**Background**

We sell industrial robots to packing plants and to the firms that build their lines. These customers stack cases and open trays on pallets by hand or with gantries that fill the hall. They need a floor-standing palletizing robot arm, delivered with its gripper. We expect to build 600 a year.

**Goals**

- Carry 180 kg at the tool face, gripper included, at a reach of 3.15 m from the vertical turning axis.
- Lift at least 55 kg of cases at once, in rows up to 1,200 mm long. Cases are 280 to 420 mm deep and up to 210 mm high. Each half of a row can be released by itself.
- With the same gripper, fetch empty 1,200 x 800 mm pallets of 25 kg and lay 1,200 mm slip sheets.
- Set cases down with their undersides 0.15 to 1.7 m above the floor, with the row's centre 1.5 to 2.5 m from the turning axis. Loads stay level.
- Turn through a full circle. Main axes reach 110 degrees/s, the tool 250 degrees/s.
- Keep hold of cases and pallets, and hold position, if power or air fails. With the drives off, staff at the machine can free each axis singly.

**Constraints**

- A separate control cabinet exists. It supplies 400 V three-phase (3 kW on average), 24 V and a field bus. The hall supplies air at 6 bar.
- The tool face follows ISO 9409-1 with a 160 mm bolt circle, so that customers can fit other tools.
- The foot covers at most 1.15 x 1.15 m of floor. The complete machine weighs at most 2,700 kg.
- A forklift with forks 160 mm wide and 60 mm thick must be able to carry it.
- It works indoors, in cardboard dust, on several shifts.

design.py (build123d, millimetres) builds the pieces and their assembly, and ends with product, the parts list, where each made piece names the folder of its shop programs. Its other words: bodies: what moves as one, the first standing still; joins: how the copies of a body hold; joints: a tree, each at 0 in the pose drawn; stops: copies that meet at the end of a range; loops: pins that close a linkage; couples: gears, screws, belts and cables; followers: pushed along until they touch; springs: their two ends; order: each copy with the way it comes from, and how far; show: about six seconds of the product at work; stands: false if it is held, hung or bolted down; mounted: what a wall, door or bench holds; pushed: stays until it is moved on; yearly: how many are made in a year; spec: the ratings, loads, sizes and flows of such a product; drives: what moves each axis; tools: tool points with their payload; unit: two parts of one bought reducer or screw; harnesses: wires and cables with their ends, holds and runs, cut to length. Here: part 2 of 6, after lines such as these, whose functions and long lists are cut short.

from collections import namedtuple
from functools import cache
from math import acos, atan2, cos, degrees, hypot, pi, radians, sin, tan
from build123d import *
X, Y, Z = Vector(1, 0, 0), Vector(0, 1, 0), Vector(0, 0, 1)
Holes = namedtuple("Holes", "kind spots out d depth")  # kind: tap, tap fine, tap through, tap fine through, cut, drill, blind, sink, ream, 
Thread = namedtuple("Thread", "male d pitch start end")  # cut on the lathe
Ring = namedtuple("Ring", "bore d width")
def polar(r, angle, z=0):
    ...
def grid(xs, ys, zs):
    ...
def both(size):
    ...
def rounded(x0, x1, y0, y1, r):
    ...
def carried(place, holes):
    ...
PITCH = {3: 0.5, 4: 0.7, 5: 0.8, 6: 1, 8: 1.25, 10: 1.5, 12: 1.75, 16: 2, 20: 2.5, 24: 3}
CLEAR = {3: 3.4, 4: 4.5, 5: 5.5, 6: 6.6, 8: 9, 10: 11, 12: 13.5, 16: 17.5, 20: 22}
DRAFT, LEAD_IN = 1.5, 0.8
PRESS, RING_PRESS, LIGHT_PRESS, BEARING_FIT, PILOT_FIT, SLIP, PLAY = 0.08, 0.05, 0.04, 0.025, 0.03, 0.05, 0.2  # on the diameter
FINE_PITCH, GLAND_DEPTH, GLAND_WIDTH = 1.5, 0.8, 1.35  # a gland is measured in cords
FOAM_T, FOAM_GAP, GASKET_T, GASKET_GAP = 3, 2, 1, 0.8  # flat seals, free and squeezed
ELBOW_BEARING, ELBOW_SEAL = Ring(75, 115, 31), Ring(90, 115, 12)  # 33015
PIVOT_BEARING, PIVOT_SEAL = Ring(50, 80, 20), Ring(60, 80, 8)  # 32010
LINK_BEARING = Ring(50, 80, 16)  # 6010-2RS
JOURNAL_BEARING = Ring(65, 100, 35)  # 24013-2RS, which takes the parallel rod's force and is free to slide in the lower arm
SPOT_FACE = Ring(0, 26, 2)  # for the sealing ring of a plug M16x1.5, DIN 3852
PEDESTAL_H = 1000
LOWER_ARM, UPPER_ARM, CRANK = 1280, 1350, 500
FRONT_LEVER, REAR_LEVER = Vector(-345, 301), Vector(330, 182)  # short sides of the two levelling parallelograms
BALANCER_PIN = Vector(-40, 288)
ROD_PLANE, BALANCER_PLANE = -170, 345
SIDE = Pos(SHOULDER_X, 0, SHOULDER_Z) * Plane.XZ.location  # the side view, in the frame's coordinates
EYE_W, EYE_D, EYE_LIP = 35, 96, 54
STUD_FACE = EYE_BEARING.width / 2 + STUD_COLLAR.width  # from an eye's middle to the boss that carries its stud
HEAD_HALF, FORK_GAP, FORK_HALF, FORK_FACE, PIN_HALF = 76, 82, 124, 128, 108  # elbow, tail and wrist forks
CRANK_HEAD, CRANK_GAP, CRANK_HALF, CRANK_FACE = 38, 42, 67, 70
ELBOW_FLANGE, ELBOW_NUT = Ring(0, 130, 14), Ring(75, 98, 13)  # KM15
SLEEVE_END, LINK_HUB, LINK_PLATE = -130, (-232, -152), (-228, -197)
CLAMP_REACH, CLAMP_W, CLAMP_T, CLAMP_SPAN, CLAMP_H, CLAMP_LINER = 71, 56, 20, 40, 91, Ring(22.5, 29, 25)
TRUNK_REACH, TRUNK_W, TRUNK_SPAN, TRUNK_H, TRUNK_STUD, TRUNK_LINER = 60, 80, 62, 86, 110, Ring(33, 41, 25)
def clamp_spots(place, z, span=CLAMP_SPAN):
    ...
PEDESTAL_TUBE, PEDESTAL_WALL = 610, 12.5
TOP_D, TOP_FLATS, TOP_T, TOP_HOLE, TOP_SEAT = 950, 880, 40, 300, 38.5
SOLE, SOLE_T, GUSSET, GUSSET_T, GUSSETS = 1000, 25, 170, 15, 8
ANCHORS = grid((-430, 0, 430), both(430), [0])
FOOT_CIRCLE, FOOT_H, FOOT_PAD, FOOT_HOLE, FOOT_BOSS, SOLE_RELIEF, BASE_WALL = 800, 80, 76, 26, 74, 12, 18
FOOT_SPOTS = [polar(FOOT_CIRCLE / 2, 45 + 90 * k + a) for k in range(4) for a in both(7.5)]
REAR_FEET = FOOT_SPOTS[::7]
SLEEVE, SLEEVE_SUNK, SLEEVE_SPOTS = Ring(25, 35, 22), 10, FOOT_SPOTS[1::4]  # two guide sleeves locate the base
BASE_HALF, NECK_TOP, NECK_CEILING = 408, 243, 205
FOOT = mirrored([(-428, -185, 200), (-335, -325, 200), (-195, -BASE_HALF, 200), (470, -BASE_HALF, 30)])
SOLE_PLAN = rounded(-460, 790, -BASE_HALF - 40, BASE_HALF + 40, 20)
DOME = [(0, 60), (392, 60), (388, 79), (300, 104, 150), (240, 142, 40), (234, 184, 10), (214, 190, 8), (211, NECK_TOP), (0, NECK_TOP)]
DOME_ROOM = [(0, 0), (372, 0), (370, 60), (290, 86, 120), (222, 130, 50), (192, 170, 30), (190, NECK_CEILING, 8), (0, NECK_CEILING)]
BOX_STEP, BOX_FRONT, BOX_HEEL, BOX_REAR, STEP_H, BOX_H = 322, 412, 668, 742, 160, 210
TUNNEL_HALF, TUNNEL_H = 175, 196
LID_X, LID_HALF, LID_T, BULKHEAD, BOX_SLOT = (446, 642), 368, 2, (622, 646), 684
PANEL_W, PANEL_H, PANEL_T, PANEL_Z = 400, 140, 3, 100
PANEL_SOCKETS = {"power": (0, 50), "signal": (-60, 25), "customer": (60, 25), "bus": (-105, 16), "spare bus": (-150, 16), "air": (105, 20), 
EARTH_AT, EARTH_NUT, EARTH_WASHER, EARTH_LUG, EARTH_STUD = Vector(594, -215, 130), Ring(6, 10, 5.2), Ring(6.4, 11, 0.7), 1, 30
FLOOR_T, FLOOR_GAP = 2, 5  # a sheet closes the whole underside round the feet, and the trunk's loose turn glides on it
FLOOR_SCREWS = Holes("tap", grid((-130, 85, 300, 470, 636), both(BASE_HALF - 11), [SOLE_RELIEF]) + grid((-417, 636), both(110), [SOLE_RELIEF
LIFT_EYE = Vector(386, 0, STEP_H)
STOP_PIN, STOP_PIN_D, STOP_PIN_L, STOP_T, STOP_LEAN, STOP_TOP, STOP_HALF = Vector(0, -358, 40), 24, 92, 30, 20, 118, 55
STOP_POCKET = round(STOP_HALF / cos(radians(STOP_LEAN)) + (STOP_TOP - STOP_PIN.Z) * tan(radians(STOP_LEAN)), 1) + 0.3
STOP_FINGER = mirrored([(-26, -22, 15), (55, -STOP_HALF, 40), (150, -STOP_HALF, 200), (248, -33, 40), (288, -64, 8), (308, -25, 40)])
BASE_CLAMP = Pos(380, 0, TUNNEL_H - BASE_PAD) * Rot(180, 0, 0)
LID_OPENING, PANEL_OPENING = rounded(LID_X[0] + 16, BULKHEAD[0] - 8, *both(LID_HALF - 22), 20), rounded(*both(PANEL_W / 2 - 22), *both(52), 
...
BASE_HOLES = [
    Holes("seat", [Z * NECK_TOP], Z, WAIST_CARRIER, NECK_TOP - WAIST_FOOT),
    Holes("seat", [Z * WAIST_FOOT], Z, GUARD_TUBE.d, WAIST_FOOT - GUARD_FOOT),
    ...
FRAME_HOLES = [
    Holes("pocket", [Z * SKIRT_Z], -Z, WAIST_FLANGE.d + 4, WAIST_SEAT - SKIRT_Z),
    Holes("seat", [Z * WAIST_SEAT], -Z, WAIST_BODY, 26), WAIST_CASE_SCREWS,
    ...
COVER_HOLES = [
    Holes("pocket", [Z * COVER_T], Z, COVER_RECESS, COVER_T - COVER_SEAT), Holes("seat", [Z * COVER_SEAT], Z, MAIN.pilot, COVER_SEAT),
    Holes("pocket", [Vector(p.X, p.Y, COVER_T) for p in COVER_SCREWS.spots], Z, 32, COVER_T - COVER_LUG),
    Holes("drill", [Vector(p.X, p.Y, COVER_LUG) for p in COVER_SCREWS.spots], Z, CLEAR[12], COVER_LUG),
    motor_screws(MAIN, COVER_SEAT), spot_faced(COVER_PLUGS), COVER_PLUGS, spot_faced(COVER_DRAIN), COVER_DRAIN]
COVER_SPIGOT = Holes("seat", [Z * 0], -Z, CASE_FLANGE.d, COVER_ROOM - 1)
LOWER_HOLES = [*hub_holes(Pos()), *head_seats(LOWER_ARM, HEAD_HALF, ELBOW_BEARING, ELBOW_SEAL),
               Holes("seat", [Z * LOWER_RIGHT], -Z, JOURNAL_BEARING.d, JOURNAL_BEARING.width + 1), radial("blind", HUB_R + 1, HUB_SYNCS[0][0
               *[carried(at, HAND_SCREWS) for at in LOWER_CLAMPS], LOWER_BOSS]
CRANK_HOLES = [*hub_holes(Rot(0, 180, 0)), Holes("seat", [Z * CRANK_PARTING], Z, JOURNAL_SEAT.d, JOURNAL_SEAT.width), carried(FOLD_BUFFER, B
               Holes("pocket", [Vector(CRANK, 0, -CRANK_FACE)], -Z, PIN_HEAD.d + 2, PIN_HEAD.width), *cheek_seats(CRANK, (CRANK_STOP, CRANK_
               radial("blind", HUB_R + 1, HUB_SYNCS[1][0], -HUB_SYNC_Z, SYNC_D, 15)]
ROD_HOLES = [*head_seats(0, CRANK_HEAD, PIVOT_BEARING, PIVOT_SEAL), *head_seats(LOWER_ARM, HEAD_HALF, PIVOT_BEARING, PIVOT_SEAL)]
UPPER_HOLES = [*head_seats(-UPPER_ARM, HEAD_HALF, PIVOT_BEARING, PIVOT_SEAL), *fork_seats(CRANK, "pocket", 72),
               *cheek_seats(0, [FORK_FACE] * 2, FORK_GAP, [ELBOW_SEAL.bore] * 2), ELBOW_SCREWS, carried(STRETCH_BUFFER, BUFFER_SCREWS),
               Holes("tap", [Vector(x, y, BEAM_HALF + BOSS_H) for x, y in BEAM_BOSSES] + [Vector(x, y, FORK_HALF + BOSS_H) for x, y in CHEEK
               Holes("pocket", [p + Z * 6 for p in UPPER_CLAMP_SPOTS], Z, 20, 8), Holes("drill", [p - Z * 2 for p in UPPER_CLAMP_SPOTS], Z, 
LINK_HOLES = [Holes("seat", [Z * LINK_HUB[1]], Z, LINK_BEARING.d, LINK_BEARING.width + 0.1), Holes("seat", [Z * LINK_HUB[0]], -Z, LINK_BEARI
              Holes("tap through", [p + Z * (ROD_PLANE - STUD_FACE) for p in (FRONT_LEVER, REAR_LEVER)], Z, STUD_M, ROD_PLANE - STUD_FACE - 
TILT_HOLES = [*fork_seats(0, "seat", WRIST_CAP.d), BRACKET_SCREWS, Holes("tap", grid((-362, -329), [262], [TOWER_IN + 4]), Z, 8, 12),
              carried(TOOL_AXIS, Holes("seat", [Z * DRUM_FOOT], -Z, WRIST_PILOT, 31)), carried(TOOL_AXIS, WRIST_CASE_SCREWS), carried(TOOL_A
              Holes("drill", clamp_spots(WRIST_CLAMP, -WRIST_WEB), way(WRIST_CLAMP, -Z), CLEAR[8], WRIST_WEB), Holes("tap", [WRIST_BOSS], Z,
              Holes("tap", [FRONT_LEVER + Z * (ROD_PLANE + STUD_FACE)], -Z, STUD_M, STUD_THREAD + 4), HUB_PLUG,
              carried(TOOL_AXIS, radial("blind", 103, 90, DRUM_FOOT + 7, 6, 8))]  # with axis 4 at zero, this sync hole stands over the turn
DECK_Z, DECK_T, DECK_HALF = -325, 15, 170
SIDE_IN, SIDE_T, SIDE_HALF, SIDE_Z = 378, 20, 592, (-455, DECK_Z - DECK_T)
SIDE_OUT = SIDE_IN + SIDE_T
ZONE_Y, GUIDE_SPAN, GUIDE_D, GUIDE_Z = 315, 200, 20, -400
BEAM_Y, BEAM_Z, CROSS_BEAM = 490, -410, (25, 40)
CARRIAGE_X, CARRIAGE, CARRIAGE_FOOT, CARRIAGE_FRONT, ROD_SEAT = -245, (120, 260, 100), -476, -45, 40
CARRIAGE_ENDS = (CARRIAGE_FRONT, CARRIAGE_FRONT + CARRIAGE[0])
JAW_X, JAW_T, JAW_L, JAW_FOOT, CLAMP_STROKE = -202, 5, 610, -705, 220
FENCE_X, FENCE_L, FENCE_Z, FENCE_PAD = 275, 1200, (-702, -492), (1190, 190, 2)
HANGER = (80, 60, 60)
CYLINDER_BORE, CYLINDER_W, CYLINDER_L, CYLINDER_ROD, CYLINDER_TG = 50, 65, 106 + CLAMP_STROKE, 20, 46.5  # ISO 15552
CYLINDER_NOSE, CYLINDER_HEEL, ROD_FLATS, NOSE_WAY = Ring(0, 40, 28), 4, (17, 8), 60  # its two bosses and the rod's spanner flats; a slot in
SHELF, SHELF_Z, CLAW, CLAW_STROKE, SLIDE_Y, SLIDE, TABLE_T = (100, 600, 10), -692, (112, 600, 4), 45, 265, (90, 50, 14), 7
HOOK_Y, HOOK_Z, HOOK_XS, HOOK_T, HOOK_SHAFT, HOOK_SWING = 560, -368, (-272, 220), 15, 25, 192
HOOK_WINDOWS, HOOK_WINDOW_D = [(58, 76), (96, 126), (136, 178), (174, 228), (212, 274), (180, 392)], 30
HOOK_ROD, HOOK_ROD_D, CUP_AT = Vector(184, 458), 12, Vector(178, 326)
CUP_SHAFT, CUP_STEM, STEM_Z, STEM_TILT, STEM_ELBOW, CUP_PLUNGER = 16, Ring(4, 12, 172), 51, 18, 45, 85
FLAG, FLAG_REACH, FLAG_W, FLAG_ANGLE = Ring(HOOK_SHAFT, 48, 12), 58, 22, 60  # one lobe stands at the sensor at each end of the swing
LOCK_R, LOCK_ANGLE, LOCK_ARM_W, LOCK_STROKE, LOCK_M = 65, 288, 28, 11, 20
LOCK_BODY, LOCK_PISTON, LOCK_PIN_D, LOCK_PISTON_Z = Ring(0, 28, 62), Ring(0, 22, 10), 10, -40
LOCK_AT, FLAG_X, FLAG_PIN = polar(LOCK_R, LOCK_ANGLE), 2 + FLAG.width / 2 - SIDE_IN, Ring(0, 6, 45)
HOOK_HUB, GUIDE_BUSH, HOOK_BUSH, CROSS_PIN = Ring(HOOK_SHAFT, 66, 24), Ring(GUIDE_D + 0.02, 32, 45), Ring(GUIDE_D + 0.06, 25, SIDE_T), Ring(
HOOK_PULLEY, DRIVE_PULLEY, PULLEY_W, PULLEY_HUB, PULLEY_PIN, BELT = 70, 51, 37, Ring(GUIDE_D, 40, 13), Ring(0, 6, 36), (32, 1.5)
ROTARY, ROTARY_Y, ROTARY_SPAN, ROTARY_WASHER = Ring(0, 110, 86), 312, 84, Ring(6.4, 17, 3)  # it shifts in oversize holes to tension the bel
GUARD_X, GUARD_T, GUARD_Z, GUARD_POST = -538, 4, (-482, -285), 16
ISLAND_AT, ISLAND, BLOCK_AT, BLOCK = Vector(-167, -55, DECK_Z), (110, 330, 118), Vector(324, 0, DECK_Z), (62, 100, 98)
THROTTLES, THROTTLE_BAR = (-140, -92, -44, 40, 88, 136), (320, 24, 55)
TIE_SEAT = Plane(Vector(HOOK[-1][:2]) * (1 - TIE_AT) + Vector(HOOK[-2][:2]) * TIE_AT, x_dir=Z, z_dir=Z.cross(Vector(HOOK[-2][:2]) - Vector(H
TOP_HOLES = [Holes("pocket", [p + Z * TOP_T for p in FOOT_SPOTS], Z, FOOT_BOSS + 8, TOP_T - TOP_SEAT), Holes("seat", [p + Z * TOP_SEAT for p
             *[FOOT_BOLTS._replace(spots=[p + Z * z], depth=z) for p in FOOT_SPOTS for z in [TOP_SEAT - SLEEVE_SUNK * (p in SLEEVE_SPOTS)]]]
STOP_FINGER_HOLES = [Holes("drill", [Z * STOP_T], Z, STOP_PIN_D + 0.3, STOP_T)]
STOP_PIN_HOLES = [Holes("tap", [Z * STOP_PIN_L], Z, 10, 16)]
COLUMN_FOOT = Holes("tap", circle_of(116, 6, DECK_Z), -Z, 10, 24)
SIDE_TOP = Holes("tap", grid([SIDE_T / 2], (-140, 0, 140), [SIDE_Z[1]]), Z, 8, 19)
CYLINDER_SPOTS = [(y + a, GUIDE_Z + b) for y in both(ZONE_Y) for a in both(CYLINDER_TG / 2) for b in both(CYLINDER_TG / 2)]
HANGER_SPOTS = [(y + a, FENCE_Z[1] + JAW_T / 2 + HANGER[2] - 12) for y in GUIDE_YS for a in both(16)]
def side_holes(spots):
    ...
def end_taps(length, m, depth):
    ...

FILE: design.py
REAR_SIDE_HOLES = [*side_holes(HANGER_SPOTS + CYLINDER_SPOTS), Holes("cut", grid([SIDE_T], both(ZONE_Y), [GUIDE_Z]), X, CYLINDER_NOSE.d + 1, SIDE_T)]
SPAN_HOLES = end_taps(2 * SIDE_IN, 8, 19)
THROTTLE_SCREWS = Holes("tap", grid([0], [CROSS_BEAM[1] / 2], [SIDE_IN + 20 + z for z in both(THROTTLE_BAR[0] / 2 - 7)]), Y, 6, 14)
CARRIAGE_SCREWS = Holes("tap", grid([0], (-110, 0, 110), [CARRIAGE_FOOT - GUIDE_Z]), -Z, 8, 19)
JAW_SENSOR = Holes("tap", [Vector(0, -CROSS_BEAM[1] / 2, SIDE_IN + CARRIAGE_X - 20)], -Y, 8, 14)
CROSS_BEAM_HOLES = [*SPAN_HOLES, THROTTLE_SCREWS, JAW_SENSOR]
CARRIAGE_HOLES = [Holes("ream", grid(CARRIAGE_ENDS[1:], both(GUIDE_SPAN / 2), [0]), X, GUIDE_BUSH.d, CARRIAGE[0]), CARRIAGE_SCREWS,
                  Holes("tap fine", [X * ROD_SEAT], X, 16, 36)]
SHELF_SCREWS = Holes("tap", grid([SHELF[0] / 2], (-280, -20, 20, 280), [SHELF[2] / 2]), X, 5, 14)
SLIDE_SPOTS, TABLE_SPOTS = grid(both(30), [0], [0]), grid([-22], both(14), [-SLIDE[2] - TABLE_T])
JAW_RIB_HOLES = [Holes("tap", [Z * 38], X, 5, 14), Holes("tap", [X * -35], -Z, 5, 14)]
JAW_RIBS = [p + Z * SHELF[2] / 2 for p in SHELF_SCREWS.spots]
SHELF_SINKS = Holes("sink", [p + JAW_RIB_HOLES[1].spots[0] - Z * SHELF[2] for p in JAW_RIBS], -Z, CLEAR[5], SHELF[2])
SHELF_HOLES = [SHELF_SCREWS, SHELF_SINKS, Holes("drill", [p + Vector(0, y, SHELF[2]) for y in both(SLIDE_Y) for p in SLIDE_SPOTS], Z, CLEAR[5], SHELF[2])]
CLAW_HOLES = [Holes("sink", [Vector(p.X, p.Y + y) for y in both(SLIDE_Y) for p in TABLE_SPOTS], -Z, CLEAR[5], CLAW[2])]
JAW_PATH = [(CARRIAGE_X + CARRIAGE_FRONT, CARRIAGE_FOOT - JAW_T / 2), (JAW_X, CARRIAGE_FOOT - JAW_T / 2), (JAW_X, JAW_FOOT)]
JAW_SINKS = Holes("sink", [Vector(JAW_X + JAW_T / 2, p.Y, SHELF_Z + p.Z) for p in SHELF_SCREWS.spots + [p + JAW_RIB_HOLES[0].spots[0] for p in JAW_RIBS]], X, CLEAR[5], JAW_T)
JAW_HOLES = [JAW_SINKS, Holes("cut", [Vector(CARRIAGE_X, p.Y, CARRIAGE_FOOT) for p in CARRIAGE_SCREWS.spots], Z, CLEAR[8], JAW_T)]
FENCE_PATH = [(SIDE_IN - 10, FENCE_Z[1]), (FENCE_X, FENCE_Z[1]), (FENCE_X, FENCE_Z[0])]
HANGER_FOOT = Holes("tap", grid((-62, -32), [0], [0]), -Z, 8, 19)
FENCE_SENSOR = Holes("tap", [Vector(-HANGER[0], 0, HANGER[2] - 20)], -X, 8, 14)
HANGER_HOLES = [HANGER_FOOT, FENCE_SENSOR, Holes("tap", grid([0], both(16), [HANGER[2] - 12]), X, 8, 19)]
HUB_SCREWS = Holes("tap", grid([0], both(23), [0]), -Z, 6, 14)
HOOK_HUB_HOLES = [HUB_SCREWS, Holes("ream", [Vector(HOOK_HUB.d / 2, 0, HOOK_HUB.width / 2)], X, CROSS_PIN.d, HOOK_HUB.d)]
HOLDER_TAPS = Holes("tap", grid([0], both(22), [0]), -Z, 5, 12)
HOOK_HOLES = [Holes("cut", [Vector(x, y, HOOK_T / 2) for x, y in HOOK_WINDOWS], Z, HOOK_WINDOW_D, HOOK_T), Holes("ream", [Z * HOOK_T / 2], Z, HOOK_SHAFT, HOOK_T),
              Holes("drill", [p + Z * HOOK_T / 2 for p in HUB_SCREWS.spots], Z, CLEAR[6], HOOK_T), Holes("drill", [HOOK_ROD + Z * HOOK_T / 2], Z, CLEAR[5], HOOK_T),
              Holes("drill", [CUP_AT + p + Z * HOOK_T / 2 for p in HOLDER_TAPS.spots], Z, CLEAR[5], HOOK_T), carried(TIE_SEAT, Holes("tap", [Z * 0], Z, 6, 15))]
FLAG_HOLES = [Holes("ream", [Z * FLAG.width / 2], Z, FLAG.bore, FLAG.width), Holes("ream", [X * FLAG.d / 2], X, FLAG_PIN.d, FLAG.d),
              Holes("drill", [polar(LOCK_R, LOCK_ANGLE - HOOK_SWING, FLAG.width / 2)], Z, LOCK_PIN_D + 0.5, FLAG.width)]
HUB_XS = (HOOK_XS[0] + (HOOK_T + HOOK_HUB.width) / 2, HOOK_XS[1] - (HOOK_T + HOOK_HUB.width) / 2)
PULLEY_PIN_X = -SIDE_OUT - 2 - PULLEY_HUB.width / 2
PULLEY_X = PULLEY_PIN_X - (PULLEY_HUB.width + PULLEY_W) / 2
HOOK_SHAFT_HOLES = [Holes("ream", grid([d / 2], [0], zs), X, CROSS_PIN.d, d) for d, zs in ((HOOK_SHAFT, (*HUB_XS, FLAG_X)), (GUIDE_D, [PULLEY_PIN_X]))]
HOOK_ROD_L, POST_L = HOOK_XS[1] - HOOK_XS[0] - HOOK_T, -GUARD_X - SIDE_OUT
HOOK_ROD_HOLES, POST_HOLES = end_taps(HOOK_ROD_L, 5, 13), end_taps(POST_L, 8, 19)
VALVE_SPOTS = [ISLAND_AT + Y * y for y in (-90, 140)] + [BLOCK_AT + Y * y for y in both(35)]
DECK_HOLES = [Holes("drill", [Vector(p.X, p.Y, DECK_T) for p in spots], Z, CLEAR[m], DECK_T) for m, spots in
              ((10, COLUMN_FOOT.spots), (8, [p + X * x for x in (-SIDE_OUT, SIDE_IN) for p in SIDE_TOP.spots]), (6, VALVE_SPOTS))]
CLAMP_BORE, CAP_SCREWS = Holes("cut", [Vector(CLAMP_T / 2, 0, CLAMP_REACH)], X, CLAMP_LINER.d - PLAY, CLAMP_T), Holes("tap", clamp_spots(Pos(), CLAMP_REACH), Z, 6, 18)
CLAMP_FOOT, LONG_CLAMP_FOOT = [Holes("tap", clamp_spots(Pos(), z), -Z, 8, 21) for z in (0, -LOWER_PAD)]
CLAMP_HOLES, LONG_CLAMP_HOLES = [[CLAMP_BORE, CAP_SCREWS, foot] for foot in (CLAMP_FOOT, LONG_CLAMP_FOOT)]
CLAMP_CAP_HOLES = [CLAMP_BORE, Holes("drill", CAP_SCREWS.spots, -Z, CLEAR[CAP_SCREWS.d], CLAMP_H - CLAMP_REACH)]
TRUNK_HOLES = [Holes("cut", [Vector(CLAMP_T / 2, 0, TRUNK_REACH)], X, TRUNK_LINER.d - PLAY, CLAMP_T), Holes("drill", clamp_spots(Pos(), 0, TRUNK_SPAN), -Z, CLEAR[8], TRUNK_REACH)]
TRUNK_CAP_HOLES = [TRUNK_HOLES[0], Holes("drill", clamp_spots(Pos(), TRUNK_REACH, TRUNK_SPAN), -Z, CLEAR[8], TRUNK_H - TRUNK_REACH)]
DRAW_CAP_HOLES = [TRUNK_HOLES[0], TRUNK_CAP_HOLES[1]._replace(kind="tap through", d=8)]
TOP_CAP_HOLES = [Holes("seat", [Z * TOP_CAP_T], Z, GUIDE_TUBE.d, GUIDE_SUNK), JACK_HOLES]
GUIDE_TUBE_HOLES = [radial("drill", GUIDE_TUBE.d / 2, 0, GUIDE_SUNK + 10, 6, 7)]  # vents the hollow rod
UPPER_ROD_HOLES = [radial("drill", ROD_TUBE / 2, 180, UPPER_ARM - 2 * EYE_NECK - 30, 5, ROD_WALL + 1)]  # vents the tube for welding
EAR_SLOT, EAR_SLOT_AT = (24, 12), Vector(47, 0)
SHROUD_WRAP, COLUMN_PILOT = 359.7, 110

# ---------------------------------------------------------------- faces of bought units
SOCKET_BACK, SOCKET_FRONT, HOOD_GLAND = 18, 22, 56
Elbow = namedtuple("Elbow", "stem bore depth d rise leg")  # its stem sits in the rear mouth of a feed-through; the leg leaves at the rise
AIR_ELBOW, BUS_ELBOW = Elbow(8, 5.5, 14, 14, 14, 23), Elbow(12, 8.5, 8, 15, 17, 27)
TIE_MOUNT = (20, 20, 7)
ADAPTER, ADAPTER_T = rounded(-27, 27, -68, 20, 8), 2  # the plate under the bracket's top socket
CUP_HOLDER, BOX_SENSOR, HOOK_SENSOR = (44, 60, 40), (40, 40, 24), (20, 20, 110)
SENSOR_SPACER, SENSOR_LENS = Ring(8, 13, 40), 14  # a case sensor stands clear of the fence and looks down at the top of the row
BRACKET_SOCKETS = {
    **{name: (Plane((-148, BRACKET_FACE - BRACKET_T / 2 - ADAPTER_T * (name == "bus"), z), x_dir=X, z_dir=-Y).location, d) for name, z, d in
       (("bus", 208, 16), ("air", 99, 20), ("spare air", 53, 20), ("customer", -14, 25), ("spare bus", -81, 16))},
    **{name: (Plane((BRACKET_FRONT - BRACKET_T / 2, -78, z), x_dir=Y, z_dir=-X).location, d) for name, z, d in
       (("upper hose", 195, 20), ("lower hose", 140, 20), ("tool bus", 95, 16))}}
STEM_TAP = radial("tap", CUP_SHAFT / 2, 0, STEM_Z, 8, 11)
STEM_SEAT, PLUNGER_SEAT = Pos(STEM_TAP.spots[0]) * Rot(0, 90, 0), Pos(0, 0, CUP_STEM.width) * Rot(0, STEM_ELBOW, 0)
WAIST_CARRIER_TAPS = Holes("tap", WAIST_BOLTS.spots, -Z, 16, 32)
WRIST_MOTOR_SCREWS = motor_screws(SMALL, DRUM_TOP, 20)
CYLINDER_TAPS, ROTARY_TAPS = Holes("tap", grid(both(CYLINDER_TG / 2), both(CYLINDER_TG / 2), [0]), -Z, 8, 18), Holes("tap", grid([0], both(ROTARY_SPAN / 2), [0]), -Z, 6, 14)
CYLINDER_THREAD = Thread(True, 16, FINE_PITCH, SIDE_IN - CARRIAGE_X - ROD_SEAT, SIDE_IN - CARRIAGE_X - ROD_SEAT + 32)
SLIDE_TAPS, TABLE_TAPS = Holes("tap through", SLIDE_SPOTS, Z, 5, 8), Holes("tap through", TABLE_SPOTS, -Z, 5, TABLE_T - 0.3)
STUDDED, PLUG_THREADS = [Thread(True, 8, PITCH[8], 0, -10)], [Thread(True, 16, FINE_PITCH, 0, -12)]
SPACER_TAP = Holes("tap", [Z * SENSOR_SPACER.width], Z, SENSOR_SPACER.bore, 14)


def rotor_tap(motor):
    return Holes("tap", [Z * -motor.reach], -Z, motor.key, 20)


def valve_taps(at, spots):
    return Holes("tap", [p - at for p in spots], -Z, 6, 14)


# ================================================================ shapes that many pieces share
def outline(corners):
    """A face through corners (x, y, radius)."""
    spots, runs = [Vector(c[0], c[1]) for c in corners], []
    for k, corner in enumerate(corners):
        here, r = spots[k], corner[2] if len(corner) > 2 else 0
        a, b = (spots[k - 1] - here).normalized(), (spots[(k + 1) % len(spots)] - here).normalized()
        half = acos(max(-1, min(1, a.dot(b)))) / 2
        runs.append([here + a * (r / tan(half)), here + (a + b).normalized() * (r / sin(half) - r), here + b * (r / tan(half))] if r else [here])
    edges = []
    for run, following in zip(runs, runs[1:] + runs[:1]):
        edges += [Edge.make_three_point_arc(*run)] if len(run) > 1 else []
        edges += [Edge.make_line(run[-1], following[0])] if (run[-1] - following[0]).length > 1e-6 else []
    face = Face(Wire(edges))
    return face if face.normal_at().Z > 0 else outline(corners[::-1])


def inset(corners, wall, least=6):
    """The corners of an anticlockwise outline, moved inward by a wall."""
    spots, moved = [Vector(c[0], c[1]) for c in corners], []
    for k, corner in enumerate(corners):
        a, b = (spots[k] - spots[k - 1]).normalized(), (spots[(k + 1) % len(spots)] - spots[k]).normalized()
        p = spots[k] + Z.cross(a + b) * (wall / (1 + a.dot(b)))
        moved.append((p.X, p.Y, max(corner[2] - wall if a.cross(b).Z > 0 else corner[2] + wall, least)))
    return moved


def prism(corners, z0, z1):
    return Solid.extrude(Pos(0, 0, z0) * outline(corners), Z * (z1 - z0))


def rod(d, z0, z1, at=(0, 0)):
    x, y = tuple(at)[:2]
    return Solid.make_cylinder(d / 2, abs(z1 - z0), Plane((x, y, min(z0, z1))))


def slab(corners, z0, z1, edge, draft=DRAFT):
    """A cast body that rises from z0 to z1 with draft; its far edge is rounded."""
    body = Solid.extrude_taper(outline(corners), Z * abs(z1 - z0), draft)
    body = body.fillet(edge, body.faces().sort_by(Axis.Z)[-1].edges()) if edge else body
    return Pos(0, 0, z0) * (body if z1 > z0 else body.mirror(Plane.XY))


def twin_slab(corners, half, edge):
    """A cast body that is parted in its middle."""
    return slab(corners, 0, half, edge).fuse(slab(corners, 0, -half, edge))


def spun(profile):
    """A body of revolution about z through corners (r, z, radius)."""
    return Solid.revolve(Plane.XZ * outline(profile), 360, Axis.Z)


def barrel(d, z0, z1, edge, at=(0, 0), parting=None):
    """A round cast hub, widest at its parting (z0 if none is given)."""
    mid, r, slope = z0 if parting is None else parting, d / 2, tan(radians(DRAFT))
    start = [] if parting is None else [(r - slope * abs(z0 - mid), z0, edge)]
    return Pos(*tuple(at)[:2]) * spun([(0, z0), *start, (r, mid), (r - slope * abs(z1 - mid), z1, edge), (0, z1)])


def boss(d, z0, z1, at):
    """A round boss that blends into the wall at z0."""
    r, s, blend = d / 2, 1 if z1 > z0 else -1, min(5, abs(z1 - z0) / 2)
    return Pos(*tuple(at)[:2]) * spun([(0, z0 - 6 * s), (r, z0 - 6 * s), (r + blend + 1.5, z0 - 1.2 * s), (r + 0.5, z0 - 0.3 * s, blend), (r, z1, blend / 2), (0, z1)])


def inside_corners(body):
    """The hollow edges that the last feature of a casting left."""
    sides = {edge: [] for edge in body.edges(Select.NEW)}
    for face in body.faces():
        for edge in face.edges():
            if edge in sides:
                sides[edge].append((face.normal_at(edge @ 0.5), edge % 0.5))
    return [edge for edge, s in sides.items() if len(s) == 2 and s[0][0].cross(s[1][0]).dot(s[0][1]) < -0.1]


def groove(gland):
    w, h = [gland.cord * k for k in (GLAND_WIDTH, GLAND_DEPTH)][::1 if gland.face else -1]
    return spun(rounded((gland.d - w) / 2, (gland.d + w) / 2, gland.z - h / 2, gland.z + h / 2, 0))


def pitch_of(kind, d):
    return FINE_PITCH if "fine" in kind else PITCH[d]


def bores(table):
    """The metal that a table of holes takes away."""
    tools = []
    for kind, spots, out, d, depth in table:
        r = d / 2
        if kind in ("tap", "tap fine"):
            core, floor = (d - pitch_of(kind, d)) / 2, -depth - 2 * pitch_of(kind, d)
            profile = [(r, 0), (r, -depth), (core, -depth), (core, floor), (0, floor)]
        elif kind == "seat":
            profile = [(r + LEAD_IN, 0), (r, -LEAD_IN), (r, -depth), (0, -depth)]
        elif kind == "blind":
            profile = [(r, 0), (r, -depth), (0, -depth - 0.3 * d)]
        elif kind == "sink":
            profile = [(d + 0.1, 0), (r, -r - 0.1), (r, -depth), (0, -depth)]
        else:
            profile = [(r, 0), (r, -depth), (0, -depth)]
        tools += [Plane(p, z_dir=out).location * spun([(0, 0), *profile]) for p in spots]
    return tools


def stepped(start, outside, inside=(), edge=LEAD_IN):
    """Half the section of a turned piece: from z = start, steps (diameter, up to z) or cones (diameter, diameter, up to z); sharp edges are broken."""
    def side(steps):
        zs = [start, *[s[-1] for s in steps]]
        return [Vector(d / 2, z) for s, z0 in zip(steps, zs) for d, z in ((s[0], z0), (s[-2], s[-1]))]
    spots, corners = side(outside) + side(inside or [(0, outside[-1][-1])])[::-1], []
    for k, p in enumerate(spots):
        a, b = spots[k - 1] - p, spots[(k + 1) % len(spots)] - p
        broken = edge and p.X > 0 and a.cross(b).Z < 0 and min(a.length, b.length) > 2 * edge
        corners += [p + a.normalized() * edge, p + b.normalized() * edge] if broken else [p]
    return Plane.XZ * outline([(p.X, p.Y) for p in corners])


def strip(path, t):
    """The section of a sheet that is bent along a middle line, at an inner radius of 1.5 t."""
    spots, sides = [Vector(p) for p in path], []
    across = [Z.cross(b - a).normalized() for a, b in zip(spots, spots[1:])]
    for s in both(1):
        turns = [(p + (a + b) * (s * t / 2 / (1 + a.dot(b))), a.cross(b).Z) for p, a, b in zip(spots, across[:1] + across, across + across[-1:])]
        sides.append([(p.X, p.Y, 0 if abs(turn) < 1e-6 else 1.5 * t if turn * s > 0 else 2.5 * t) for p, turn in turns])
    return outline(sides[0] + sides[1][::-1])


def toothed(teeth):
    """The face of an involute spur gear, 20 degrees, with a tooth on +x."""
    pitch = MODULE * teeth / 2
    base, root, tip = pitch * cos(radians(20)), pitch - 1.25 * MODULE, pitch + MODULE
    roll = lambda r: tan(acos(min(1, base / r))) - acos(min(1, base / r))
    flank = lambda k, s, r: polar(r, 360 * k / teeth + s * degrees((pi * MODULE / 2 - BACKLASH) / (2 * pitch) + roll(pitch) - roll(r)))
    edges = []
    for k in range(teeth):
        edges += [Edge.make_three_point_arc(*[flank(k, -1, r) for r in (root, pitch, tip)]), Edge.make_line(flank(k, -1, tip), flank(k, 1, tip)),
                  Edge.make_three_point_arc(*[flank(k, 1, r) for r in (tip, pitch, root)]), Edge.make_line(flank(k, 1, root), flank(k + 1, -1, root))]
    return Face(Wire(edges))


def octagon(across, corner):
    a = across / 2
    return outline([(*tuple(Vector(a, s * (a - corner)).rotate(Axis.Z, 90 * k))[:2], 6) for k in range(4) for s in both(1)])


def lofted(rows, wall=0):
    """A smooth beam along x through rounded sections (x, y0, y1, z0, z1, corner), drafted from z = 0."""
    slope, wires = tan(radians(2 * DRAFT)), []
    for x, y0, y1, z0, z1, r in rows:
        y0, y1, z0, z1, r = y0 + wall, y1 - wall, z0 + wall, z1 - wall, r - wall
        corners = [(y0, 0), (y0 - slope * z0, z0, r), (y1 + slope * z0, z0, r), (y1, 0), (y1 - slope * z1, z1, r), (y0 + slope * z1, z1, r)]
        wires.append(Plane.YZ.offset(x) * outline(corners).outer_wire())
    return Solid.make_loft(wires)


# ================================================================ castings
@cache
def base_skin():
    with BuildPart() as skin:
        add(slab(FOOT, 0, FOOT_H, 14))
        add(spun(DOME))
        add(slab(rounded(BOX_STEP, BOX_FRONT + 90, -BASE_HALF, BASE_HALF, 22), 0, STEP_H, 14))
        fillet(inside_corners(skin), 8)
        add(slab(rounded(BOX_FRONT, BOX_REAR, -BASE_HALF, BASE_HALF, 26), 0, BOX_H, 14))
        fillet(inside_corners(skin), 20)
        add(slab(rounded(120, BOX_FRONT + 130, -TUNNEL_HALF - 40, TUNNEL_HALF + 40, 110), FOOT_H - 10, TUNNEL_H, 50, draft=20))  # cable tunnel
        fillet(inside_corners(skin), 6)
        add(slab(rounded(-138, 138, -BASE_HALF + 1, -296, 22), 0, STOP_TOP, 10))  # housing of the stop finger
        fillet(inside_corners(skin), 6)
        for s in both(1):
            add(Pos(LIFT_EYE) * Rot(-90 * s, 0, 0) * barrel(76, BASE_HALF - 44, BASE_HALF - 5, 8, parting=BASE_HALF - 24))
            fillet(inside_corners(skin), 12)
            add(Rot(0, 0, 135 * s) * Plane.XZ.location * twin_slab([(225, 66, 12), (400, 66, 12), (225, 150, 12)], 14, 9))  # ribs to the front bolts
            fillet(inside_corners(skin), 6)
        add([Pos(140, s * 322) * Rot(0, 0, -38 * s) * Plane.XZ.location * twin_slab([(-10, 66, 12), (215, 66, 12), (215, 150, 12), (-10, 104, 12)], 12, 9) for s in both(1)])  # ribs to the tunnel
        add(barrel(36, FOOT_H, BASE_BLANK.Z, 3, BASE_BLANK))
        add(Rot(0, 0, SYNC_ANGLE) * prism(rounded(270, 300, -22, 22, 6), FOOT_H, SYNC_Z - 52))  # post of the sync plate
        add(prism(rounded(-22, 22, 195, DRAIN.spots[0].Y + SPOT_FACE.width, 6), 170, NECK_TOP - 4))  # boss of the drain
        add([barrel(62, STEP_H + 2, FOOT_H, 0, p) for p in REAR_FEET], mode=Mode.SUBTRACT)  # room for the socket wrench
        add(base_overhang(), mode=Mode.SUBTRACT)
    return skin.part


def base_overhang():
    return Plane.XZ.location * prism([(BOX_HEEL - 2, -5), (BOX_REAR + 30, -5), (BOX_REAR + 30, BOX_H - 14), (BOX_REAR - 6, BOX_H - 14)], -BASE_HALF - 30, BASE_HALF + 30)


@cache
def base_room():
    inner = BASE_HALF - BASE_WALL - 2
    with BuildPart() as room:
        add(slab(inset(FOOT, BASE_WALL + 2), 0, FOOT_H - BASE_WALL, 6))
        add(spun(DOME_ROOM))
        add(prism(rounded(-STOP_POCKET - 35, STOP_POCKET + 35, -BASE_HALF, -300, 15), 0, STOP_TOP), mode=Mode.SUBTRACT)
        add(slab(rounded(140, BOX_FRONT + 110, -TUNNEL_HALF - 25, TUNNEL_HALF + 25, 90), FOOT_H - 25, TUNNEL_H - BASE_WALL, 34, draft=20))
        add(slab(rounded(BOX_STEP + BASE_WALL, BOX_FRONT + 80, -inner, inner, 14), 0, STEP_H - BASE_WALL - 4, 6))
        add([rod(92, 0, STEP_H, p) for p in REAR_FEET], mode=Mode.SUBTRACT)
        add(slab(rounded(BOX_FRONT + BASE_WALL, BULKHEAD[0] + 4, -inner, inner, 14), 0, BOX_H - BASE_WALL - 4, 6))
        add(prism(LID_OPENING, 100, BOX_H + 5))  # under the lid
        add(prism(rounded(BULKHEAD[1], BOX_REAR + 25, -inner + 4, inner - 4, 10), 0, BOX_H - 28))  # plug bay
        add(prism(rounded(BULKHEAD[1], BOX_SLOT, -LID_HALF, LID_HALF, 10), 100, BOX_H + 5))
        add(Plane.YZ.location * Pos(0, PANEL_Z) * prism(PANEL_OPENING, BULKHEAD[0] - 10, BULKHEAD[1] + 10))
        add(prism(rounded(-STOP_POCKET, STOP_POCKET, STOP_PIN.Y - 20, STOP_PIN.Y + 20, 4), 0, STOP_TOP + 5))
        add(spun([(0, 150), (60, 150), (60, NECK_CEILING), (GUARD_TUBE.bore / 2, NECK_CEILING + 5), (GUARD_TUBE.bore / 2, NECK_TOP + 5), (0, NECK_TOP + 5)]))
        add(prism(SOLE_PLAN, 0, SOLE_RELIEF))
        add([rod(FOOT_BOSS, 0, FOOT_H, p) for p in FOOT_SPOTS], mode=Mode.SUBTRACT)  # it stands on these eight bosses
        add([barrel(44, NECK_CEILING + 1, p.Z, 3, p) for p in WAIST_SPOTS.spots], mode=Mode.SUBTRACT)  # bosses give the waist bolts their length
        add(Pos(EARTH_AT) * prism(rounded(-16, 45, -18, 18, 8), -26, 0), mode=Mode.SUBTRACT)
        add(BASE_CLAMP * slab(rounded(-18, 18, -48, 48, 12), -22, 0, 3), mode=Mode.SUBTRACT)
    return room.part


@cache
def make_base():
    with BuildPart() as base:
        add(base_skin())
        add(base_room(), mode=Mode.SUBTRACT)
        add(bores(BASE_HOLES), mode=Mode.SUBTRACT)
    return base.part

@cache
def frame_skin():
    with BuildPart() as cheek:
        add(slab(CHEEK, CHEEK_IN, CHEEK_OUT, 24))
        add(slab(inset(CHEEK, 26, 14), CHEEK_IN, CHEEK_WEB, 10), mode=Mode.SUBTRACT)
        add(slab(SIDE_WALL, WALL_IN, CHEEK_OUT, 8))
        add(spun([(0, CHEEK_OUT - 2), (COVER_D / 2 + 5, CHEEK_OUT - 2), (COVER_D / 2 + 0.5, CHEEK_FACE), (0, CHEEK_FACE)]))  # seat of the cover
        add(slab(CHEEK_PAD, CHEEK_OUT - 12, CHEEK_FACE, 3))
        add([slab(corners, CHEEK_FACE - 1, CHEEK_FACE + 2, 1.5) for corners in CHEEK_RIBS])
        add(slab(RATING_PAD, CHEEK_OUT - 12, CHEEK_FACE - 1, 2))
        add(slab(rounded(-290, -222, 36, 112, 26), CHEEK_FACE + 1, LUG_OUT, 10, draft=10), mode=Mode.SUBTRACT)  # scoop for the lifting sling
    with BuildPart() as skin:
        add([SIDE * cheek.part, SIDE * cheek.part.mirror(Plane.XY)])
        add(SIDE * slab(BALANCER_LUG, CHEEK_IN, LUG_OUT, 8).cut(rod(480, 0, CHEEK_OUT)))
        add(SIDE * barrel(122, CHEEK_FACE, LUG_OUT + 2, 6, BALANCER_PIN), mode=Mode.SUBTRACT)
        add(SIDE * barrel(80, LUG_OUT - 5, BALANCER_PLANE - STUD_FACE, 0, BALANCER_PIN))
        add(SIDE * Plane(CHEEK_PEG, z_dir=Y).location * barrel(36, -56, 0, 8))
        add(SIDE * slab(ROD_LUG, -CHEEK_IN, -CHEEK_WEB - 8, 12).cut(rod(490, 0, -CHEEK_OUT)))
        add(SIDE * slab([(280, -5, 12), (455, 150, 12), (280, 115, 12)], -CHEEK_IN, -CHEEK_IN - 22, 6), mode=Mode.SUBTRACT)
        add(SIDE * Pos(REAR_LEVER) * spun([(0, -CHEEK_IN - 2), (44, -CHEEK_IN - 2), (38, 5 - CHEEK_IN), (35, ROD_PLANE - STUD_FACE), (0, ROD_PLANE - STUD_FACE)]))
        for a, sense, side in HORN_STOPS:
            inner = HUB_SYNC_Z - 12 if sense < 0 else HORN_Z - BUFFER[1] / 2
            add(SIDE * Rot(0, 0, a) * prism([(x, sense * y, r) for x, y, r in STOP_BLOCK], side * inner, side * (CHEEK_WEB + 2)))
        add(prism(rounded(BOARD_BOX + 4, 200, -WALL_IN - 8, WALL_IN + 8, 10), FLOOR[0] + 4, FLOOR[1]))
        add(Plane.XZ.location * prism(HAUNCH, *both(WALL_IN + 4)))
        add(spun([(0, SKIRT_Z), (237, SKIRT_Z), (240, SKIRT_Z + 3), (244, 335, 14), (222, 348), (216, 358), (214, DECK - 6), (208, DECK), (0, DECK)]))  # skirt and gear case
        add(Pos(WAIST_MOTOR) * spun([(0, 352), (66, 352), (74, 360), (75, FLOOR[1]), (0, FLOOR[1])]))
        add(WAIST_MOUNT * slab(rounded(-92, 92, -92, 92, 28), FLOOR[1] - DECK - 5, 0, 0))
        add([Rot(0, 0, a) * prism(rounded(205, STOP_SEAT_R, -24, 24, 6), 285, FLOOR[0] + 8) for a in STOP_SEATS])  # seats for extra stops
        add(Plane(LEVEL_PLUG.spots[0], z_dir=X).location * barrel(LEVEL_BOSS, -20, 0, 0))  # the level plug seals on its milled face
        add(Plane.XZ.location * slab(rounded(-24, 24, 298, FLOOR[1] - 4, 10), -225, STOP_PIN.Y - 16, 5))  # lug that meets the stop finger
        add(Plane.YZ.location * prism(rounded(-BOARD_HALF - 16, BOARD_HALF + 16, FLOOR[0] + 6, BOARD_ROOF + 14, 12), BOARD_BOX, BOARD_BACK + 14))
        add(HUB_CLAMP * prism(rounded(-58, 14, -29, 29, 8), -HUB_LUG, 0))
        add([at * Plane.XZ.location * barrel(2.5 * h.d, -h.depth - 14, 0, 0, (p.X, p.Z)) for at in FORK_PLACES for h in (FORK_BOLTS, FORK_SCREW) for p in h.spots])
    return skin.part


@cache
def frame_room():
    with BuildPart() as room:
        add(spun([(0, SKIRT_Z - 5), (WAIST_BODY / 2 - 3, SKIRT_Z - 5), (WAIST_BODY / 2 - 3, WAIST_SEAT + 25), (WAIST_BODY / 2 + 4, WAIST_SEAT + 25),
                  (WAIST_BODY / 2 + 4, GEAR_CEILING - 3), (WAIST_BODY / 2 + 1, GEAR_CEILING), (54, GEAR_CEILING), (54, DECK + 5), (0, DECK + 5)]))
        add(rod(MAIN.pilot - 6, 368, DECK + 5, WAIST_MOTOR))
        add(rod(MAIN.pilot + 4, 368, GEAR_CEILING, WAIST_MOTOR))
        add(Plane.YZ.location * Pos(0, BOARD_Z) * prism(BOARD_OPENING, BOARD_BOX - 5, BOARD_BACK))
        add([BOARD_SEAT * rod(14, -5, 0, p) for p in BOARD_SPOTS], mode=Mode.SUBTRACT)
        add(Plane.XZ.location * Pos(ENTRY_X, BOARD_Z) * prism(rounded(*both(ENTRY[0] / 2), *both(ENTRY[1] / 2), 16), -BOARD_HALF - 20, BOARD_HALF + 20))
        for s in both(1):
            add(SIDE * Pos(OVAL_AT) * prism(rounded(-OVAL[0] / 2, OVAL[0] / 2, -OVAL[1] / 2, OVAL[1] / 2, OVAL[1] / 2), s * (CHEEK_WEB - 12), s * (CHEEK_FACE + 20)))
            add(SIDE * Rot(0, 0, SLING_ANGLE) * prism(SLING_SLOT, s * (CHEEK_IN - 2), s * (CHEEK_FACE + 20)))
    return room.part


@cache
def make_frame():
    with BuildPart() as frame:
        add(frame_skin())
        add(frame_room(), mode=Mode.SUBTRACT)
        add(bores(FRAME_HOLES), mode=Mode.SUBTRACT)
    return frame.part


@cache
def shoulder_cover_skin():
    r, inner = COVER_D / 2, CASE_FLANGE.d / 2 - 3
    with BuildPart() as skin:
        add(spun([(0, 0.5), (118, 0.5, 3), (128, COVER_ROOM, 4), (inner - 1, COVER_ROOM), (inner, 0), (r, 0), (r - 1, 19, 3), (r - 13, 20, 3), (r - 16, COVER_T, 4), (0, COVER_T)]))
        add([Rot(0, 0, degrees(atan2(p.Y, p.X))) * slab(COVER_SCALLOP, COVER_T + 1, COVER_LUG + 2, 0, draft=10) for p in COVER_SCREWS.spots], mode=Mode.SUBTRACT)
        add([boss(36, COVER_T, p.Z + SPOT_FACE.width, p) for p in COVER_PLUGS.spots + COVER_DRAIN.spots])
    return skin.part


@cache
def make_shoulder_cover():
    with BuildPart() as cover:
        add(shoulder_cover_skin())
        add([*bores(COVER_HOLES), bores([COVER_SPIGOT])[0].cut(rod(COVER_RECESS + 40, -1, COVER_T))], mode=Mode.SUBTRACT)
        with BuildSketch():
            Circle(O_GROOVE.d / 2)
            Circle(O_GROOVE.bore / 2, mode=Mode.SUBTRACT)
        extrude(amount=O_GROOVE.width, mode=Mode.SUBTRACT)
    return cover.part


@cache
def lower_arm_skin():
    with BuildPart() as skin:
        add(lofted(LOWER_ROWS))
        add(spun([(0, LOWER_RIGHT), (WAIST_R - 2, LOWER_RIGHT, 14), (WAIST_R + 1, 0), (WAIST_R - 1, 84, 8), (HUB_R + 3, 100, 20), (HUB_R, HUB_RIM, 8), (0, HUB_RIM)]))
        add(barrel(2 * HEAD_R, -HEAD_HALF, HEAD_HALF, 6, (LOWER_ARM, 0), parting=0))
        add([at * slab(HAND_PAD, -5, -LOWER_PAD, 3) for at in LOWER_CLAMPS])
        fillet(inside_corners(skin), 4)
        add([boss(30, p.Z - 9, p.Z, p) for p in LOWER_BOSS.spots])
        add([Rot(0, 0, HORNS[0]) * prism(corners, MOUTH[1] - 12, z) for corners, z in ((HORN_ROOT, HUB_RIM), (HORN, HORN_FACE))])
    return skin.part


@cache
def lower_arm_room():
    with BuildPart() as room:
        add(lofted(LOWER_ROWS, LOWER_WALL))
        add([rod(2 * HEAD_R - 10, -100, 100, (LOWER_ARM, 0)), rod(2 * HUB_R - 50, MOUTH[1] + 3, HUB_RIM)], mode=Mode.SUBTRACT)
        add(spun([(0, -70), (WAIST_R - 19, -70, 6), (WAIST_R - 19, 100, 10), (HUB_R - 18, 116, 10), (HUB_R - 18, MOUTH[1] + 3, 6), (0, MOUTH[1] + 3)]))
        add(prism(HUB_MOUTH, *MOUTH))
        add(prism(rounded(LOWER_ARM - 235, LOWER_ARM + 110, 10, 170, 20), -CABLE_SLOT, CABLE_SLOT))
        add([rod(ELBOW_BEARING.d + 16, -100, 100, (LOWER_ARM, 0)), rod(136, LOWER_RIGHT, -48)], mode=Mode.SUBTRACT)
        add([rod(ELBOW_BEARING.d - 12, -HEAD_HALF - 20, HEAD_HALF + 20, (LOWER_ARM, 0)), rod(JOURNAL_BEARING.d - 12, LOWER_RIGHT - 20, 0)])
        add([at * prism(HAND_HOLE, -LOWER_PAD - 20, 25) for at in LOWER_CLAMPS])
    return room.part


@cache
def make_lower_arm():
    with BuildPart() as arm:
        add(lower_arm_skin())
        add(lower_arm_room(), mode=Mode.SUBTRACT)
        add(bores(LOWER_HOLES), mode=Mode.SUBTRACT)
    return arm.part


def crank_horn():
    """The lower rod passes beside the horn and over its collar."""
    inner, outer, tip, side = HORN_COLLAR.bore / 2, HORN_COLLAR.d / 2, HORN_R + BUFFER[0] / 2, HORN_COLLAR.width - HORN_FACE
    with BuildPart() as horn:
        section = [(HUB_R - 25, CRANK_BACK), (HUB_R - 2, CRANK_BACK), (outer, CRANK_BACK - 25, 20), (outer, -HORN_FACE), (inner, -HORN_FACE), (inner, -HUB_RIM, HORN_BLEND), (HUB_R - 25, -HUB_RIM)]
        revolve(Rot(0, 0, -HORN_SPREAD) * (Plane.XZ * outline(section)), Axis.Z, 2 * HORN_SPREAD)
        add(Plane.XZ.location * prism([(HUB_R, -HORN_FACE), (tip, -HORN_FACE, 3), (tip, side, 3), (HUB_R + HORN_GUSSET, side, 25), (HUB_R, side + HORN_GUSSET)], *both(HORN_HALF)))
        fillet(inside_corners(horn), HORN_BLEND)
    return horn.part


@cache
def parallel_arm_skin():
    with BuildPart() as skin:
        add(barrel(2 * HUB_R + 4, CRANK_PARTING, -HUB_RIM, 8))
        add(slab(CRANK_WEB, CRANK_PARTING, CRANK_BACK, 12))
        fillet(inside_corners(skin), 12)
        add(slab(CRANK_ROOT, CRANK_PARTING, -CRANK_GAP - 4, 0))
        add(twin_slab(CRANK_ARM, CRANK_HALF, 10))
        fillet(inside_corners(skin), 8)
        add([boss(76, s * CRANK_HALF, s * CRANK_FACE, (CRANK, 0)) for s in both(1)])
        add(slab(CRANK_POCKET, CRANK_BACK - 1, -CRANK_HALF - 6, 8, draft=6), mode=Mode.SUBTRACT)
        add(Rot(0, 0, HORNS[1]) * crank_horn())
    return skin.part


@cache
def parallel_arm_room():
    with BuildPart() as room:
        add(prism([(60, -40), (30, -125), (30, -222), (430, -72), (410, 60)], -CRANK_GAP, CRANK_GAP))
        add(prism([(425, -130), (600, -70), (600, 110), (340, 60), (352, -30, 30), (415, -60, 30)], -CRANK_GAP, CRANK_GAP))
        add(FOLD_BUFFER * prism(rounded(*both(BUFFER[0] / 2 + 2), *both(CRANK_GAP + 5), 0), -22, 0), mode=Mode.SUBTRACT)  # a bridge carries the buffer
        add(rod(JOURNAL_SEAT.d - 8, -170, CRANK_PARTING + 20))
        add(spun([(60, CRANK_PARTING + 1), (64, -165, 10), (128, -165, 10), (132, CRANK_PARTING + 1)]))
    return room.part


@cache
def make_parallel_arm():
    with BuildPart() as arm:
        add(parallel_arm_skin())
        add(parallel_arm_room(), mode=Mode.SUBTRACT)
        add(bores(CRANK_HOLES), mode=Mode.SUBTRACT)
    return arm.part


@cache
def parallel_rod_skin():
    h = ROD_DEPTH / 2
    with BuildPart() as skin:
        add(twin_slab(rounded(0, LOWER_ARM, -h, h, 20), ROD_HALF, 15))
        add(lofted([(LOWER_ARM - back, -h + shy, h - shy, -half, half, 16) for back, shy, half in ((210, 4, 27), (150, -1, 34), (90, -3, 46), (20, -5, 70))]))
        add(barrel(2 * ROD_HEAD_R, -CRANK_HEAD, CRANK_HEAD, 4, parting=0))
        add(barrel(2 * ROD_HEAD_R, -HEAD_HALF, HEAD_HALF, 4, (LOWER_ARM, 0), parting=0))
        for s in both(1):  # a flute along each side
            add(Pos(0, 0, s * (ROD_HALF + 12)) * Rot(0, 90, 0) * spun([(0, 100), (22, 170, 100), (22, LOWER_ARM - 230, 100), (0, LOWER_ARM - 160)]), mode=Mode.SUBTRACT)
    return skin.part


def parallel_rod_room():
    neck = lofted([(LOWER_ARM - back, -26, 26, -half, half, 8) for back, half in ((170, 10), (90, 26), (10, 34))])
    return [neck, *[rod(PIVOT_BEARING.d - 16, -half - 20, half + 20, (x, 0)) for x, half in ((0, CRANK_HEAD), (LOWER_ARM, HEAD_HALF))]]


@cache
def make_parallel_rod():
    with BuildPart() as bar:
        add(parallel_rod_skin())
        add(parallel_rod_room() + bores(ROD_HOLES), mode=Mode.SUBTRACT)
    return bar.part


def beam_slot(grow=0):
    a, b = SLOT_SIZE[0] / 2 + grow, SLOT_SIZE[1] / 2 + grow
    return rounded(-a, a, -b, b, b - 2)


@cache
def upper_arm_skin():
    with BuildPart() as skin:
        add(twin_slab(BEAM, BEAM_HALF, BEAM_EDGE))
        add(twin_slab(FORK_CHEEK, FORK_HALF, 12))
        fillet(inside_corners(skin), 12)
        for s in both(1):
            add(Pos(-UPPER_ARM, 0) * spun([(0, s * 72), (84, s * 72, 30), (130, s * (BEAM_HALF + 2)), (0, s * (BEAM_HALF + 2))]), mode=Mode.SUBTRACT)  # the nose narrows
            add([Pos(x, y) * Rot(0, 0, a) * slab(beam_slot(12), s * (BEAM_HALF + 1), s * (BEAM_HALF - 9), 0, draft=52) for x, y, a in SLOTS], mode=Mode.SUBTRACT)
            add(boss(ELBOW_FLANGE.d + 6, s * FORK_HALF, s * FORK_FACE, (0, 0)))
            add(boss(84, s * FORK_HALF, s * FORK_FACE, (CRANK, 0)))
        add(barrel(2 * NOSE_R, -HEAD_HALF, HEAD_HALF, 6, (-UPPER_ARM, 0), parting=0))
        add(slab(BEAM_PAD, BEAM_HALF - 8, BEAM_HALF + 2, 1.5))
        add([boss(BOSS_D, BEAM_HALF, BEAM_HALF + BOSS_H, p) for p in BEAM_BOSSES])
        add([boss(BOSS_D, FORK_HALF, FORK_HALF + BOSS_H, p) for p in CHEEK_BOSSES])
        add([at * slab(rounded(-18, 18, -39, 39, 17), -8, CLAMP_REACH - BEAM_HALF - 6, 3) for at in UPPER_CLAMPS])
        fillet(inside_corners(skin), 4)
    return skin.part


@cache
def upper_arm_room():
    with BuildPart() as room:
        add(twin_slab(inset(BEAM, BEAM_WALL), BEAM_HALF - BEAM_WALL, BEAM_EDGE - BEAM_WALL))
        add([rod(250, -100, 100, (-UPPER_ARM, 0)), prism([(40, 40), (420, 40), (420, 106), (140, 106), (90, 148), (40, 148)], -100, 100)], mode=Mode.SUBTRACT)
        add(prism(FORK_ROOM, -BEAM_HALF + BEAM_EDGE, BEAM_HALF - BEAM_EDGE))
        add(prism([(-215, -150, 10), *FORK_ROOM[1:5], (100, 88, 30), (60, 104, 30), (-215, 104, 25)], -FORK_GAP, FORK_GAP))
        add(STRETCH_BUFFER * slab(rounded(*both(BUFFER[0] / 2 + 6), *both(BUFFER[1] / 2 + 8), 8), -62, 0, 2), mode=Mode.SUBTRACT)  # a post carries the buffer
        add(Pos(-UPPER_ARM, 0) * prism(NOSE_SLOT, -CABLE_SLOT, CABLE_SLOT).cut(rod(96, -50, 50)))
        add(rod(PIVOT_BEARING.d - 10, -HEAD_HALF - 20, HEAD_HALF + 20, (-UPPER_ARM, 0)))
        add([Pos(x, y) * Rot(0, 0, a) * prism(beam_slot(), -BEAM_HALF - 25, BEAM_HALF + 25) for x, y, a in SLOTS])
    return room.part


@cache
def make_upper_arm():
    with BuildPart() as arm:
        add(upper_arm_skin())
        add(upper_arm_room(), mode=Mode.SUBTRACT)
        add(bores(UPPER_HOLES), mode=Mode.SUBTRACT)
    return arm.part


@cache
def link_skin():
    mid, half = sum(LINK_PLATE) / 2, (LINK_PLATE[1] - LINK_PLATE[0]) / 2
    with BuildPart() as skin:
        add(Pos(0, 0, mid) * twin_slab(LINK, half, 9))
        add([slab(LINK_WINDOW, z, mid, 0, draft=12) for z in LINK_PLATE], mode=Mode.SUBTRACT)
        add(barrel(124, *LINK_HUB, 5, parting=mid))
        add([barrel(EYE_D, LINK_HUB[0], ROD_PLANE - STUD_FACE, 5, p, parting=mid) for p in (FRONT_LEVER, REAR_LEVER)])
        fillet(inside_corners(skin), 4)
    return skin.part


def link_room():
    return [rod(LINK_BEARING.d - 10, LINK_HUB[0] - 20, LINK_HUB[1] + 20)]


@cache
def make_link():
    with BuildPart() as link:
        add(link_skin())
        add(link_room() + bores(LINK_HOLES), mode=Mode.SUBTRACT)
    return link.part


@cache
def tilt_housing_skin():
    with BuildPart() as skin:
        add(slab(TOWER, TOWER_IN, TOWER_OUT, 10))
        add(slab(TOWER_PANEL, TOWER_IN, TOWER_IN - 16, 4, draft=10), mode=Mode.SUBTRACT)
        add(barrel(70, TOWER_OUT + 5, ROD_PLANE + STUD_FACE, 0, FRONT_LEVER))
        add(boss(30, TOWER_IN - 16, TOWER_IN - 4, TOWER_BOSS))
        add([slab(corners, TOWER_IN - 2, TOWER_IN + 4, 0) for corners in (rounded(-368, -310, 122, 243, 8), rounded(-376, -315, 249, 275, 12))])
        for s in both(1):
            add(slab(WRIST_CHEEK, s * (FORK_GAP + 6), s * (FORK_HALF - 6), 9))
            add(barrel(WRIST_HUB, s * FORK_GAP, s * FORK_FACE, 4))
            fillet(inside_corners(skin), 4)
        add(TOOL_AXIS * spun([(0, DRUM_FOOT), (103, DRUM_FOOT), (103, DRUM_FOOT + 14, 3), (96, DRUM_FOOT + 16, 3), (96, DRUM_STEP - 4, 3), (112, DRUM_STEP, 5), (114, DRUM_TOP, 6), (0, DRUM_TOP)]))
        add([TOOL_AXIS * barrel(20, DRUM_FOOT + 2, DRUM_FOOT + 30, 4, p) for p in WRIST_CASE_SCREWS.spots])
        add(WRIST_CLAMP * prism(rounded(-70, 24, -FORK_GAP - 12, FORK_GAP + 12, 4), -WRIST_WEB, 0))  # web between the cheeks
        add(boss(24, FORK_HALF - 6, WRIST_BOSS.Z, WRIST_BOSS))
        add(TOOL_AXIS * prism(rounded(STAY_SCREWS.spots[0].X, -100, -30, 30, 4), DRUM_STEP + 2, DRUM_TOP - 2))
    return skin.part


def tilt_housing_room():
    r = WRIST_PILOT / 2
    return [TOOL_AXIS * spun([(0, DRUM_FOOT - 5), (r - 3, DRUM_FOOT - 5), (r - 3, DRUM_FOOT + 30), (r + 3, DRUM_FOOT + 30), (r + 3, DRUM_TOP + 5), (0, DRUM_TOP + 5)])]


@cache
def make_tilt_housing():
    with BuildPart() as housing:
        add(tilt_housing_skin())
        add(tilt_housing_room() + bores(TILT_HOLES), mode=Mode.SUBTRACT)
    return housing.part


# ================================================================ pedestal, base and frame: plates and small pieces
def make_pedestal_sole():
    with BuildPart() as sole:
        with BuildSketch():
            RectangleRounded(SOLE, SOLE, 60)
            Circle(TOP_HOLE / 2, mode=Mode.SUBTRACT)
            with Locations(*ANCHORS):
                Circle(20, mode=Mode.SUBTRACT)
        extrude(amount=SOLE_T)
    return sole.part


def tube(d, wall, length):
    with BuildPart() as piece:
        with BuildSketch():
            Circle(d / 2)
            Circle(d / 2 - wall, mode=Mode.SUBTRACT)
        extrude(amount=length)
    return piece.part


def make_pedestal_tube():
    return tube(PEDESTAL_TUBE, PEDESTAL_WALL, PEDESTAL_H - SOLE_T - TOP_SEAT)


def make_pedestal_gusset():
    with BuildPart() as gusset:
        extrude(outline([(15, 0), (GUSSET, 0), (GUSSET, 25, 10), (25, GUSSET, 10), (0, GUSSET), (0, 15)]), GUSSET_T)
    return gusset.part


def make_pedestal_top():
    with BuildPart() as top:
        with BuildSketch():
            Circle(TOP_D / 2)
            Rectangle(TOP_D + 10, TOP_FLATS, mode=Mode.INTERSECT)
            Circle(TOP_HOLE / 2, mode=Mode.SUBTRACT)
        extrude(amount=TOP_T)
        add(bores(TOP_HOLES), mode=Mode.SUBTRACT)
    return top.part


def make_guide_sleeve():
    return ring(SLEEVE._replace(d=SLEEVE.d + LIGHT_PRESS), 1.5)


def cover_plate(face, t, spots, m, opening=None):
    """A lid with its screw holes, or, with an opening, the gasket under it."""
    with BuildPart() as plate:
        extrude(face, t)
        with Locations(*spots):
            Hole(CLEAR[m] / 2)
        if opening:
            extrude(opening, t, mode=Mode.SUBTRACT)
    return plate.part


def box_cover(t, opening=None):
    return cover_plate(outline(rounded(*LID_X, *both(LID_HALF), 6)), t, [(p.X, p.Y) for p in LID_SCREWS.spots], 6, opening)


def make_box_lid():
    return box_cover(LID_T)


def make_box_gasket():
    return box_cover(FOAM_T, outline(LID_OPENING))


def make_box_floor():
    with BuildPart() as floor:
        with BuildSketch():
            add([outline(inset(FOOT, 2)), outline(rounded(0, BULKHEAD[1], *both(BASE_HALF - 2), 6))])
            with Locations(*FOOT_SPOTS):
                Circle(FOOT_BOSS / 2 + FLOOR_GAP, mode=Mode.SUBTRACT)
            with Locations((STOP_PIN.X, STOP_PIN.Y)):
                RectangleRounded(2 * STOP_HALF, STOP_T + 2 * FLOOR_GAP, FLOOR_GAP, mode=Mode.SUBTRACT)
        extrude(amount=FLOOR_T)
        with Locations(*[(p.X, p.Y) for p in FLOOR_SCREWS.spots]):
            Hole(CLEAR[FLOOR_SCREWS.d] / 2)
    return floor.part


def panel_cover(t, opening=None):
    return cover_plate(outline(rounded(*both(PANEL_W / 2), *both(PANEL_H / 2), 6)), t, [(p.Y, p.Z - PANEL_Z) for p in PANEL_SCREWS.spots], 6, opening)


def make_connector_plate():
    with BuildPart() as plate:
        add(panel_cover(PANEL_T))
        for x, d in PANEL_SOCKETS.values():
            with Locations((x, 0)):
                Hole(d / 2 + 0.25)
    return plate.part


def make_connector_gasket():
    return panel_cover(FOAM_T, outline(PANEL_OPENING))


def make_sync_plate():
    w, h, t = SYNC_PLATE
    return cover_plate(outline(rounded(*both(w / 2), 14 - h, 14, 4)), t, SYNC_SCREWS.spots, 6, Face(Wire.make_circle(SYNC_D / 2)))


def make_stop_finger():
    with BuildPart() as finger:
        extrude(outline(STOP_FINGER), STOP_T)
        add(bores(STOP_FINGER_HOLES), mode=Mode.SUBTRACT)
    return finger.part

def make_stop_pin():
    with BuildPart() as pin:
        revolve(stepped(0, [(STOP_PIN_D + LIGHT_PRESS, STOP_PIN_L)]), Axis.Z)
        add(bores(STOP_PIN_HOLES), mode=Mode.SUBTRACT)
    return pin.part


def make_stop_cover():
    """Its slit pinches the finger, which so stays where the frame left it."""
    with BuildPart() as cover:
        with BuildSketch():
            RectangleRounded(236, 72, 4)
            Rectangle(2 * STOP_POCKET + 6, STOP_T - 0.6, mode=Mode.SUBTRACT)
        extrude(amount=3)
    return cover.part
